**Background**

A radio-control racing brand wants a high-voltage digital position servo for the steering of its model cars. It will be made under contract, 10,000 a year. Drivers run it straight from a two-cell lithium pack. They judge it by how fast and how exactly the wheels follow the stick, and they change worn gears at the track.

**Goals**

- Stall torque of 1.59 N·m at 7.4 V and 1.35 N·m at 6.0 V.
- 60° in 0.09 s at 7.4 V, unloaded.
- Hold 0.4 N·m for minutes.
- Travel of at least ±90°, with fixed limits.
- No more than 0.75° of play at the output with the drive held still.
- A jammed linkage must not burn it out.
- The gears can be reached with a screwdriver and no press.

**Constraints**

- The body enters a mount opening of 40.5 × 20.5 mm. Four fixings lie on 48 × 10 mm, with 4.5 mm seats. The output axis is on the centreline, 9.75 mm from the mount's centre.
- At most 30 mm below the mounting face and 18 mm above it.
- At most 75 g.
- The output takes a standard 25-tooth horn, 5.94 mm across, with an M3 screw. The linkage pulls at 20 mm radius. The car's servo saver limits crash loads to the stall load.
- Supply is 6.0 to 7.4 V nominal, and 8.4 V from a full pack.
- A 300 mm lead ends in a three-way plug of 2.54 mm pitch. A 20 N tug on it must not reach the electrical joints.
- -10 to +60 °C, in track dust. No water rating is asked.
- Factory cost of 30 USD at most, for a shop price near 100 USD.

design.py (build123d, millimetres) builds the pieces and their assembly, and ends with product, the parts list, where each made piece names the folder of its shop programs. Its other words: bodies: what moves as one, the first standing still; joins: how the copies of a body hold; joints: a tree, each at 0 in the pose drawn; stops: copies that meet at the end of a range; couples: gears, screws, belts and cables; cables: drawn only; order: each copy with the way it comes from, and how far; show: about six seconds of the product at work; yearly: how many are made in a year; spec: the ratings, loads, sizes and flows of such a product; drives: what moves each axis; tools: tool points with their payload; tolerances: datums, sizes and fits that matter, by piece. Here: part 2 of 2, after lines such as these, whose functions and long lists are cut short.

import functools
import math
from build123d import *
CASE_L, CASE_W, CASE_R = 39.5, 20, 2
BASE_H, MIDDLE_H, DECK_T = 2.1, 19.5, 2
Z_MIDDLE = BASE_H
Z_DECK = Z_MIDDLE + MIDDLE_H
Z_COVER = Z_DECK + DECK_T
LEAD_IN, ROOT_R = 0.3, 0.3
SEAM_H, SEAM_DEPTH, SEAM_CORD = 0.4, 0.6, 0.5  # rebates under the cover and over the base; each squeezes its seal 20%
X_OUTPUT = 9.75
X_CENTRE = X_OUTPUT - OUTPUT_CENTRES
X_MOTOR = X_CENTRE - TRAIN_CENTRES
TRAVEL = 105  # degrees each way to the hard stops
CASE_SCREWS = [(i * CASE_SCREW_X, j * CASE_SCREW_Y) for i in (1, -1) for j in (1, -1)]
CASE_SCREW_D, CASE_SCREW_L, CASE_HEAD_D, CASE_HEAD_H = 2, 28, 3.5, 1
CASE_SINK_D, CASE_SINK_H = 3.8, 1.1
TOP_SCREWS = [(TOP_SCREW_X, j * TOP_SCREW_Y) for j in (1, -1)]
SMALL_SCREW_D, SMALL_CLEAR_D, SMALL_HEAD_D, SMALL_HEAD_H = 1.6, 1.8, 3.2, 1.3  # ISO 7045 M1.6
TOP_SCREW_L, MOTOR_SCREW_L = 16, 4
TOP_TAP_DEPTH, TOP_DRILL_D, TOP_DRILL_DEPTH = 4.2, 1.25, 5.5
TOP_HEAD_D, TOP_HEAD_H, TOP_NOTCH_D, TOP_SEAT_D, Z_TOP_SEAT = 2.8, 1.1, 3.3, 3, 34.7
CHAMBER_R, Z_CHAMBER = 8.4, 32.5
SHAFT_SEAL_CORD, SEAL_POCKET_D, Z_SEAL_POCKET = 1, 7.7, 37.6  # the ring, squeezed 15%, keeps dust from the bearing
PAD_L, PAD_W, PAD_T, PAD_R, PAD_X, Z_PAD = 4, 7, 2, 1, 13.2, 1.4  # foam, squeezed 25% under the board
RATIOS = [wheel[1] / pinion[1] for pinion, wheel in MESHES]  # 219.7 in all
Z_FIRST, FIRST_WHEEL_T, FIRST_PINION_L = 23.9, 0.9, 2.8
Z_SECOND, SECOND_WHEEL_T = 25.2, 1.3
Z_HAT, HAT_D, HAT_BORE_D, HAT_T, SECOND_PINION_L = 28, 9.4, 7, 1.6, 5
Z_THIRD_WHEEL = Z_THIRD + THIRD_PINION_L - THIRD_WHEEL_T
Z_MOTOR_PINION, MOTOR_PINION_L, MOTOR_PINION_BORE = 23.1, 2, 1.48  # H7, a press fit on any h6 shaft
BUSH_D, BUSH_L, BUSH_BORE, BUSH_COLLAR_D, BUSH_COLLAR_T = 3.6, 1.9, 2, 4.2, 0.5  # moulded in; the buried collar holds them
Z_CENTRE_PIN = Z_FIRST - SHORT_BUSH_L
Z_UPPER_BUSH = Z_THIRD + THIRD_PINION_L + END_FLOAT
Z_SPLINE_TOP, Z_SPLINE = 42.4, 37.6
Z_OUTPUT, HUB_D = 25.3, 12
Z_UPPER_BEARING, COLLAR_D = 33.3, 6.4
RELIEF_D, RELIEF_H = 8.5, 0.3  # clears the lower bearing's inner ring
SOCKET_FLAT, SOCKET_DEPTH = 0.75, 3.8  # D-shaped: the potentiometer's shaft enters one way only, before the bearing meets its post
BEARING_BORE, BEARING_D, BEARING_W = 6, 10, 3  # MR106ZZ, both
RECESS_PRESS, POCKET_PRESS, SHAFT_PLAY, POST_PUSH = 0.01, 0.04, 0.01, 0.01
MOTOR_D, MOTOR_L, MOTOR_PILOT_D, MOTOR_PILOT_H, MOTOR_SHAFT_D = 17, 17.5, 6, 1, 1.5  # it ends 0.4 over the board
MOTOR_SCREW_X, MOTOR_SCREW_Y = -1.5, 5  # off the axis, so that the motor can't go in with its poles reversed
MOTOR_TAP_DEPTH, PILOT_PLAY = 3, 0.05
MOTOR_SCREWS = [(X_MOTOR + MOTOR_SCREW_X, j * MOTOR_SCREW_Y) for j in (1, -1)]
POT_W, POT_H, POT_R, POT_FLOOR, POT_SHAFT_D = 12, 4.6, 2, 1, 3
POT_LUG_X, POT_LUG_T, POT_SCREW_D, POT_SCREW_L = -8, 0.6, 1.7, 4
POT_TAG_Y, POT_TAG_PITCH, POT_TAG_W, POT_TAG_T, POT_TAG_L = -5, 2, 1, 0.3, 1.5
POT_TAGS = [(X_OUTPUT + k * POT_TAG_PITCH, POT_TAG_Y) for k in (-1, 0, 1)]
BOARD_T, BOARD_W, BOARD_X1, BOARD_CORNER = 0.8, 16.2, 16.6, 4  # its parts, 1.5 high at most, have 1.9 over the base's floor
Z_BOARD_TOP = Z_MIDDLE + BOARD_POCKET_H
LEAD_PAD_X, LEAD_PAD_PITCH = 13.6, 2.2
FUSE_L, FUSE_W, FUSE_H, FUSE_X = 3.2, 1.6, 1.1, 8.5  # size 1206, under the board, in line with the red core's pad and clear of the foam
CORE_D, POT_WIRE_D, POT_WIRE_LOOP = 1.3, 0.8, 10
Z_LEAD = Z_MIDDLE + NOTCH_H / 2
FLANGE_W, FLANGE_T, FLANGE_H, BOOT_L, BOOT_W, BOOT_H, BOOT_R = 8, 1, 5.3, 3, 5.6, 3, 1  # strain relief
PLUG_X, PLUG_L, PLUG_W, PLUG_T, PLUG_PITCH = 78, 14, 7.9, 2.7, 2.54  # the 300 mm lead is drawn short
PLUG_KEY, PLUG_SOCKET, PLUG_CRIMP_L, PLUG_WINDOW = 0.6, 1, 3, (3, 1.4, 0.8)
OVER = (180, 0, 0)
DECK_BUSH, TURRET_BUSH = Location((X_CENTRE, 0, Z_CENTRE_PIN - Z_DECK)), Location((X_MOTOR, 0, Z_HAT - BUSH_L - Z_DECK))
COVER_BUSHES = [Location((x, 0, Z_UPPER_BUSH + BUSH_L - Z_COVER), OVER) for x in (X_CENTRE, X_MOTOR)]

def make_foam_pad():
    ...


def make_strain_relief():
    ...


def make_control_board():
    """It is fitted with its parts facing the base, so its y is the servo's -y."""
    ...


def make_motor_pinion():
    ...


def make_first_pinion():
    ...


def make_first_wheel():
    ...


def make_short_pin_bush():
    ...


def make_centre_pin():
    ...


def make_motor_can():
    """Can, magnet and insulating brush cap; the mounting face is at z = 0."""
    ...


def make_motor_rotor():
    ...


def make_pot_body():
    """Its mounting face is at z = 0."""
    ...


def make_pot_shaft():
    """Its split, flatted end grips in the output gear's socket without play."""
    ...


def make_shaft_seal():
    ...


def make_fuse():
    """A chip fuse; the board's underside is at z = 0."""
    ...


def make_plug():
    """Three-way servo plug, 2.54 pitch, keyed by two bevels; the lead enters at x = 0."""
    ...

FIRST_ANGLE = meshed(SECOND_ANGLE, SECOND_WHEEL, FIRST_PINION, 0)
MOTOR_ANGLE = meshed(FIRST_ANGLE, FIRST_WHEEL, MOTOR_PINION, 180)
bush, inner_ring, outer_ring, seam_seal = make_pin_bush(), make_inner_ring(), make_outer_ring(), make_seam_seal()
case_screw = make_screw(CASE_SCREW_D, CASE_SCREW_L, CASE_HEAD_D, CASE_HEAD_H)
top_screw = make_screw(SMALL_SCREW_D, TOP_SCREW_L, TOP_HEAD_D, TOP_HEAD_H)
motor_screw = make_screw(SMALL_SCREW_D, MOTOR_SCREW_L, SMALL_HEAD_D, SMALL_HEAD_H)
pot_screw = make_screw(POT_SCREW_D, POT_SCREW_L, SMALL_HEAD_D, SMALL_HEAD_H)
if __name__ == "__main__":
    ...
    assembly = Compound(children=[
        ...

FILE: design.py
        Location((X_CENTRE, 0, Z_FIRST), FIRST_ANGLE) * make_first_wheel(),  # First wheel-1
        Location((X_CENTRE, 0, Z_FIRST), FIRST_ANGLE) * make_first_pinion(),  # First pinion-1
        Location((X_MOTOR, 0, Z_MOTOR_PINION), MOTOR_ANGLE) * make_motor_pinion(),  # Motor pinion-1
        Location((X_CENTRE, 0, Z_CENTRE_PIN)) * make_centre_pin(),  # Centre pin-1
        Location((0, 0, Z_DECK)) * DECK_BUSH * make_short_pin_bush(),  # Short pin bush-1
        Location((0, 0, Z_DECK)) * TURRET_BUSH * bush,  # Pin bush-1
        *[Location((0, 0, Z_COVER)) * place * bush for place in COVER_BUSHES],  # Pin bush
        Location((X_OUTPUT, 0, Z_UPPER_BEARING)) * inner_ring,  # Upper bearing inner ring-1
        Location((X_OUTPUT, 0, Z_UPPER_BEARING)) * outer_ring,  # Upper bearing outer ring-1
        Location((X_OUTPUT, 0, Z_OUTPUT)) * inner_ring,  # Lower bearing inner ring-1
        Location((X_OUTPUT, 0, Z_OUTPUT)) * outer_ring,  # Lower bearing outer ring-1
        Location((X_MOTOR, 0, Z_DECK)) * make_motor_can(),  # Motor can-1
        Location((X_MOTOR, 0, Z_DECK)) * make_motor_rotor(),  # Motor rotor-1
        Location((X_OUTPUT, 0, Z_DECK)) * make_pot_body(),  # Potentiometer body-1
        Location((X_OUTPUT, 0, Z_DECK)) * make_pot_shaft(),  # Potentiometer shaft-1
        Location((0, 0, Z_BOARD_TOP), OVER) * make_control_board(),  # Control board-1
        Location((FUSE_X, 0, Z_BOARD_TOP - BOARD_T)) * make_fuse(),  # Fuse-1
        Location((PAD_X, 0, Z_PAD)) * make_foam_pad(),  # Foam pad-1
        Location((CASE_L / 2, 0, Z_MIDDLE)) * make_strain_relief(),  # Strain relief-1
        Location((PLUG_X, 0, 0)) * make_plug(),  # Plug-1
        Location((X_OUTPUT, 0, Z_SEAL_POCKET - SHAFT_SEAL_CORD / 2)) * make_shaft_seal(),  # Shaft seal-1
        *[Location((0, 0, z)) * seam_seal for z in (Z_COVER + SEAM_H / 2, Z_MIDDLE - SEAM_H / 2)],  # Seam seal
        *[Location((x, y, CASE_SINK_H), OVER) * case_screw for x, y in CASE_SCREWS],  # Case screw
        *[Location((x, y, Z_TOP_SEAT)) * top_screw for x, y in TOP_SCREWS],  # Top screw
        *[Location((x, y, Z_COVER)) * motor_screw for x, y in MOTOR_SCREWS],  # Motor screw
        Location((X_OUTPUT + POT_LUG_X, 0, Z_DECK - POT_H), OVER) * pot_screw,  # Potentiometer screw-1
    ])


def thread(d, pitch, start, end, male=False):
    return {"male": male, "d": d, "pitch": pitch, "from": list(start), "to": list(end)}


def hinge(name, x, z):
    return {"name": name, "type": "hinge", "on": "case", "moves": name, "at": [x, 0, z], "axis": [0, 0, 1]}


def lead_core(k, colour):
    """One core of the flat lead, from its pad on the board through the strain relief to the plug."""
    flat, low = k * CORE_D, PLUG_T / 2
    way = [(LEAD_PAD_X, k * LEAD_PAD_PITCH, Z_LEAD), (BOARD_X1 + FLANGE_T / 2, flat, Z_LEAD), (CASE_L / 2 + 2 * BOOT_L, flat, Z_LEAD),
           (PLUG_X - 2 * PLUG_L, flat, Z_BOARD_TOP), (PLUG_X - PLUG_L / 2, flat, Z_MIDDLE), (PLUG_X, k * PLUG_PITCH, low), (PLUG_X + PLUG_CRIMP_L, k * PLUG_PITCH, low)]
    return {"d": CORE_D, "finish": f"{colour} plastic", "through": [["case", list(point), [1, 0, 0]] for point in way]}


def pot_wire(tag, colour):
    """From a tag of the potentiometer to the board, in a loop that lets the board be lifted out for soldering."""
    (x, y), top = tag, Z_DECK - POT_H - POT_TAG_L
    down, out, back, drop = [0, 0, -1], [0, 1, 0], [0, -1, 0], (top - Z_BOARD_TOP) / 4
    way = [(0, down), (POT_WIRE_LOOP / 2, out), (POT_WIRE_LOOP, down), (POT_WIRE_LOOP / 2, back), (0, down)]
    return {"d": POT_WIRE_D, "finish": f"{colour} plastic", "through": [["case", [x, y + aside, top - k * drop], heading] for k, (aside, heading) in enumerate(way)]}


def put(*copies, way=1, travel=15):
    return {"put": list(copies), "from": [0, 0, way], "travel": travel}


def copies(name, count):
    return [f"{name}-{k + 1}" for k in range(count)]


CASE_PLASTIC = {"material": "PA6-GF30", "finish": "#3a3b40 plastic"}
GEAR_STEEL = {"material": "case-hardening steel 16MnCr5", "finish": "steel"}
BRASS = {"material": "brass C360", "finish": "brass"}
MOTOR = "coreless DC motor 17 x 17.5, 7.4 V, 24500 rpm, 11.5 mNm and 4 A at stall"
POT = "servo potentiometer 5k linear, 12 mm, 240 degrees, 3 mm acetal D shaft, split"
UPPER_BEARING = {"bought": "ball bearing MR106ZZ 6x10x3", "material": "bearing steel 100Cr6", "finish": "steel"}
LOWER_BEARING = {**UPPER_BEARING, "bought": "ball bearing MR106ZZ 6x10x3, radial play MC5"}  # its steel seat takes up some of the play
STALL_6V, STALL_7V4, SPEED = 1.35, 1.59, 667
# Moulded seats that set the gears' centres: a point on each, the bands of their diameters and the zones of their positions
POST_SEAT, TURRET_SEAT = [X_OUTPUT, BEARING_BORE / 2, Z_OUTPUT + BEARING_W / 2 - Z_DECK], [X_MOTOR, BUSH_D / 2, Z_HAT - BUSH_L / 2 - Z_DECK]
POCKET_SEAT, JOURNAL_SEAT = [X_OUTPUT, BEARING_D / 2, Z_UPPER_BEARING + BEARING_W / 2 - Z_COVER], [X_MOTOR, BUSH_D / 2, Z_UPPER_BUSH + BUSH_L / 2 - Z_COVER]
SEAT_BAND, POCKET_BAND, CENTRE_ZONE, MOTOR_ZONE = [-0.04, 0.04], [-0.05, 0.05], 0.1, 0.11
SOCKET_SEAT, SOCKET_BAND = [0, POT_SHAFT_D / 2, BEARING_W + RELIEF_H + SOCKET_DEPTH / 2], [-0.02, 0.05]  # the potentiometer's socket

product = {
    "name": "High-voltage digital RC servo",
    "yearly": 10000,
    "pieces": {
        "Middle case": {"folder": "middle_case", "material": "aluminium 6063-T6", "finish": "#e0443a anodised aluminium",
                        "threads": [thread(SMALL_SCREW_D, 0.35, (x, y, MIDDLE_H), (x, y, MIDDLE_H - TOP_TAP_DEPTH)) for x, y in TOP_SCREWS]},
        "Gear deck": {"folder": "gear_deck", **CASE_PLASTIC},
        "Gear cover": {"folder": "gear_cover", **CASE_PLASTIC},
        "Base": {"folder": "base", **CASE_PLASTIC},
        "Label": {"folder": "label", "material": "PET", "finish": "#77787c plastic"},
        "Output gear": {"folder": "output_gear", **GEAR_STEEL, "finish": "nickel"},
        "Third wheel": {"folder": "third_wheel", **GEAR_STEEL},
        "Third pinion": {"folder": "third_pinion", **GEAR_STEEL},
        "Second wheel": {"folder": "second_wheel", **GEAR_STEEL},
        "Second pinion": {"folder": "second_pinion", **GEAR_STEEL},
        "First wheel": {"folder": "first_wheel", "material": "aluminium 7075-T6", "finish": "aluminium"},
        "First pinion": {"folder": "first_pinion", **GEAR_STEEL},
        "Motor pinion": {"folder": "motor_pinion", **BRASS},
        "Pin bush": {"folder": "pin_bush", **BRASS},
        "Short pin bush": {"folder": "short_pin_bush", **BRASS},
        "Gear bush": {"folder": "gear_bush", "material": "phosphor bronze", "finish": "bronze"},
        "Control board": {"folder": "control_board", "material": "FR4", "finish": "green plastic"},
        "Foam pad": {"folder": "foam_pad", "material": "foam", "finish": "black foam"},
        "Strain relief": {"folder": "strain_relief", "material": "rubber NBR", "finish": "black rubber"},
        "Centre pin": {"bought": "hardened ground dowel pin 2x13, g6", "material": "bearing steel 100Cr6", "finish": "steel"},
        "Upper bearing inner ring": {**UPPER_BEARING, "grams": 0.25},
        "Upper bearing outer ring": {**UPPER_BEARING, "grams": 0.5},
        "Lower bearing inner ring": {**LOWER_BEARING, "grams": 0.25},
        "Lower bearing outer ring": {**LOWER_BEARING, "grams": 0.5},
        "Motor can": {"bought": MOTOR, "material": "steel", "finish": "zinc steel", "grams": 17,
                      "threads": [thread(SMALL_SCREW_D, 0.35, (MOTOR_SCREW_X, y, 0), (MOTOR_SCREW_X, y, -MOTOR_TAP_DEPTH)) for _, y in MOTOR_SCREWS]},
        "Motor rotor": {"bought": MOTOR, "material": "copper", "finish": "copper", "grams": 3},
        "Potentiometer body": {"bought": POT, "material": "PBT-GF30", "finish": "black plastic", "grams": 1},
        "Potentiometer shaft": {"bought": POT, "material": "acetal (POM)", "finish": "white plastic", "grams": 0.1},
        # The lead is bought with its plug; its three cores are the first of the cables
        "Plug": {"bought": "servo supply and signal lead, 3 x 22 AWG, 8.4 V 5 A, with JR plug 2.54 mm", "material": "PA6", "finish": "black plastic", "grams": 0.6},
        "Fuse": {"bought": "slow chip fuse 1206, 3 A, 32 V DC, opens in 1 to 120 s at 6 A", "material": "FR4", "finish": "white plastic"},
        "Shaft seal": {"bought": "ORING 6x1", "material": "rubber NBR", "finish": "black rubber"},
        "Seam seal": {"bought": "O-ring 34 x 0.5, NBR 70, stretched 5%", "material": "rubber NBR", "finish": "black rubber"},
        "Case screw": {"bought": "thread-forming screw for plastics 2x28, low pan head, cross recess", "material": "steel", "finish": "blackened steel",
                       "threads": [thread(CASE_SCREW_D, -0.6, (0, 0, 10 - CASE_SCREW_L), (0, 0, -CASE_SCREW_L), male=True)]},
        "Top screw": {"bought": "precision machine screw M1.6x16, small pan head, cross recess, with locking patch", "material": "steel", "finish": "blackened steel",
                      "threads": [thread(SMALL_SCREW_D, 0.35, (0, 0, 0), (0, 0, -TOP_SCREW_L), male=True)]},
        "Motor screw": {"bought": "ISO7045 M1.6x4", "finish": "zinc steel"},  # set in thread lock, which the joins leave out
        "Potentiometer screw": {"bought": "TAPPING 1.7x4", "finish": "zinc steel"},
    },
    # The moulds are tuned to hold the gears' centres from the output's bearing seat
    "tolerances": {
        "Gear deck": {"datums": [[0, CHAMBER_R, DECK_T], POST_SEAT, TURRET_SEAT],
                      "features": [{"at": POST_SEAT, "d": BEARING_BORE + POST_PUSH, "size": SEAT_BAND},
                                   {"at": [X_CENTRE, 0, DECK_T - LEAD_IN], "d": BUSH_D, "position": CENTRE_ZONE},
                                   {"at": TURRET_SEAT, "d": BUSH_D, "position": MOTOR_ZONE},
                                   {"at": [X_MOTOR, 0, MOTOR_PILOT_H / 2], "d": MOTOR_PILOT_D + PILOT_PLAY, "size": SEAT_BAND, "position": MOTOR_ZONE}]},
        "Gear cover": {"datums": [[0, CHAMBER_R + SEAM_DEPTH, 0], POCKET_SEAT, JOURNAL_SEAT],
                       "features": [{"at": POCKET_SEAT, "d": BEARING_D - POCKET_PRESS, "size": POCKET_BAND},
                                    {"at": [X_CENTRE, 0, Z_UPPER_BUSH + BUSH_L / 2 - Z_COVER], "d": BUSH_D, "position": CENTRE_ZONE},
                                    {"at": JOURNAL_SEAT, "d": BUSH_D, "position": MOTOR_ZONE}]},
        # One core pin forms the whole socket, so this band also holds the width from flat to land, which sets the grip on the potentiometer's shaft
        "Output gear": {"features": [{"at": SOCKET_SEAT, "d": POT_SHAFT_D, "size": SOCKET_BAND}]},
    },
    "bodies": {
        "case": ["Middle case-1"],
        "output": ["Output gear-1", "Lower bearing outer ring-1", "Upper bearing inner ring-1", "Potentiometer shaft-1"],
        "third gear": ["Third wheel-1", "Third pinion-1", "Gear bush-1"],
        "second gear": ["Second wheel-1", "Second pinion-1"],
        "first gear": ["First wheel-1", "First pinion-1"],
        "rotor": ["Motor rotor-1", "Motor pinion-1"],
    },
    "joins": [
        *[[f"{gear} pinion-1", f"{gear} wheel-1", "press"] for gear in ("First", "Second", "Third")],
        ["Gear bush-1", "Third pinion-1", "press"],
        ["Motor pinion-1", "Motor rotor-1", "press"],
        *[[holder, bush, "overmould"] for holder, bush in zip(["Gear deck-1"] * 2 + ["Gear cover-1"] * 2, ["Short pin bush-1", *copies("Pin bush", 3)])],
        ["Lower bearing outer ring-1", "Output gear-1", "press"],
        ["Upper bearing outer ring-1", "Gear cover-1", "press"],
        ["Lower bearing inner ring-1", "Gear deck-1", "press"],
        ["Motor can-1", "Control board-1", "solder"],
        ["Fuse-1", "Control board-1", "solder"],
        ["Foam pad-1", "Base-1", "glue"],
        ["Label-1", "Gear cover-1", "glue"],
    ],
    "joints": [
        {**hinge("output", X_OUTPUT, Z_UPPER_BEARING), "range": [-TRAVEL, TRAVEL]},
        hinge("third gear", X_CENTRE, Z_THIRD_WHEEL),
        hinge("second gear", X_MOTOR, Z_HAT + HAT_T),
        hinge("first gear", X_CENTRE, Z_SECOND),
        hinge("rotor", X_MOTOR, Z_DECK),
    ],
    "stops": [{"joint": "output", "at": side * TRAVEL, "between": ["Output gear-1", "Gear cover-1"]} for side in (-1, 1)],
    "couples": [
        {"follows": "third gear", "drive": "output", "ratio": -RATIOS[0], "between": ["Third pinion-1", "Output gear-1"]},
        {"follows": "second gear", "drive": "third gear", "ratio": -RATIOS[1], "between": ["Second pinion-1", "Third wheel-1"]},
        {"follows": "first gear", "drive": "second gear", "ratio": -RATIOS[2], "between": ["First pinion-1", "Second wheel-1"]},
        {"follows": "rotor", "drive": "first gear", "ratio": -RATIOS[3], "between": ["Motor pinion-1", "First wheel-1"]},
    ],
    # Greased, each mesh with its bearings passes 0.9: 11.5 mN m x 219.7 x 0.66 gives 1.67 N m at 7.4 V and 1.35 at 6.0 V, before the losses in lead, fuse and bridge.
    "drives": [{"joint": "output", "by": ["Motor can-1", "Motor rotor-1"], "rated": STALL_6V, "peak": STALL_7V4, "speed": SPEED, "brake": False}],
    # The payload is the side pull that stalls a 20 mm horn, which isn't drawn, and no weight on the shaft
    "tools": [{"on": "Output gear-1", "at": [X_OUTPUT, 0, Z_SPLINE_TOP], "payload_kg": 8.1}],
    # Supply: 6.0 to 7.4 V, 4 A at stall (4.5 A from a full 8.4 V pack), from the receiver by the red and black 22 AWG cores to J1.
    # Slow 3 A fuse F1 follows the red core's pad, and opens if the bridge fails shorted.
    # Logic: 3.3 V, 10 mA, from regulator U2 for controller U1, current amplifier U3 and the potentiometer.
    # Motor: bridge Q1 to Q4 on the board; its two tags are soldered through the board at M1.
    # Command: pulses on the white core to J1.3. Position: the potentiometer by three wires to RV1.
    # There is no brake, fan or stop button: pulling the plug cuts the drive.
    # Overload: the motor's current returns through shunt R10, which U3 reads for U1.3 at 0.16 V an ampere; thermistor R13, under the motor, goes to U1.8.
    # U1 caps the current at 4.5 A and allows stall current for 1 s (26 K in the winding at 4 A), then folds back to 1.3 A (3 W, 0.5 N m);
    # it opens the bridge over 8 A or 85 C.
    "cables": [
        *[lead_core(k, colour) for k, colour in ((-1, "black"), (0, "red"), (1, "white"))],
        *[pot_wire(tag, colour) for tag, colour in zip(POT_TAGS, ("red", "yellow", "green"))],
    ],
    # Lubrication: 0.15 g of NLGI 2 lithium grease with MoS2, on the pin, journals and thrust faces and in all four meshes
    "order": [
        put("Middle case-1"),
        {"group": "deck", "steps": [
            put("Short pin bush-1", "Pin bush-1"),
            put("Gear deck-1"),  # moulded round its bushes
            {"group": "first gear", "steps": [put("First wheel-1"), put("First pinion-1")]},
            {"put": ["@first gear"], "path": [[0, -20, 0]]},
            put("Centre pin-1"),  # greased
            {"group": "motor", "steps": [put("Motor can-1", "Motor rotor-1"), put("Motor pinion-1")]},  # pressed against the shaft's rear end
            put("@motor", way=-1),
            put(*copies("Motor screw", 2)),
            put("Potentiometer body-1", "Potentiometer shaft-1", way=-1),
            put("Potentiometer screw-1", way=-1),
        ]},
        put("@deck", travel=25),
        {"group": "second gear", "steps": [put("Second wheel-1"), put("Second pinion-1")]},
        put("@second gear"),  # with both journals greased
        {"group": "output", "steps": [put("Output gear-1"), put("Lower bearing inner ring-1", "Lower bearing outer ring-1", way=-1)]},
        put("@output"),  # turned until it drops over the potentiometer's flat, then pushed home and set to neutral
        {"group": "third gear", "steps": [put("Third pinion-1"), put("Third wheel-1"), put("Gear bush-1")]},  # a ball then sizes the bush
        put("@third gear", travel=20),  # then the teeth are greased, and the train is turned to spread it
        {"group": "cover", "steps": [
            put("Pin bush-2", "Pin bush-3"),
            put("Gear cover-1"),  # moulded round its bushes
            put("Shaft seal-1", "Seam seal-1", way=-1),
            put("Upper bearing inner ring-1", "Upper bearing outer ring-1", way=-1),
        ]},
        put("@cover", travel=25),  # with the shaft seal and the spline greased
        put(*copies("Top screw", 2), travel=20),
        {"group": "board", "steps": [put("Control board-1"), put("Fuse-1", way=-1)]},
        # The lead is threaded through the strain relief and soldered to the board first, so these three go in as one
        put("@board", way=-1),
        put("Strain relief-1", way=-1),
        put("Plug-1"),
        {"group": "base", "steps": [put("Base-1"), put("Foam pad-1", "Seam seal-2")]},
        put("@base", way=-1),
        put(*copies("Case screw", 4), way=-1, travel=30),
        put("Label-1"),
    ],
    "show": [{"move": {"output": angle}, "seconds": seconds} for angle, seconds in ((100, 1.2), (-100, 2), (60, 1.4), (-30, 0.8), (0, 0.6))],
    "spec": {
        "grams": 61.6, "size": [None, CASE_W, Z_SPLINE_TOP], "volts": 7.4, "watts": 30,
        "loads": [{"joint": "output", "newton_metres": STALL_7V4}],
        "mates": [["Output gear-1", "M3"]],
    },
}
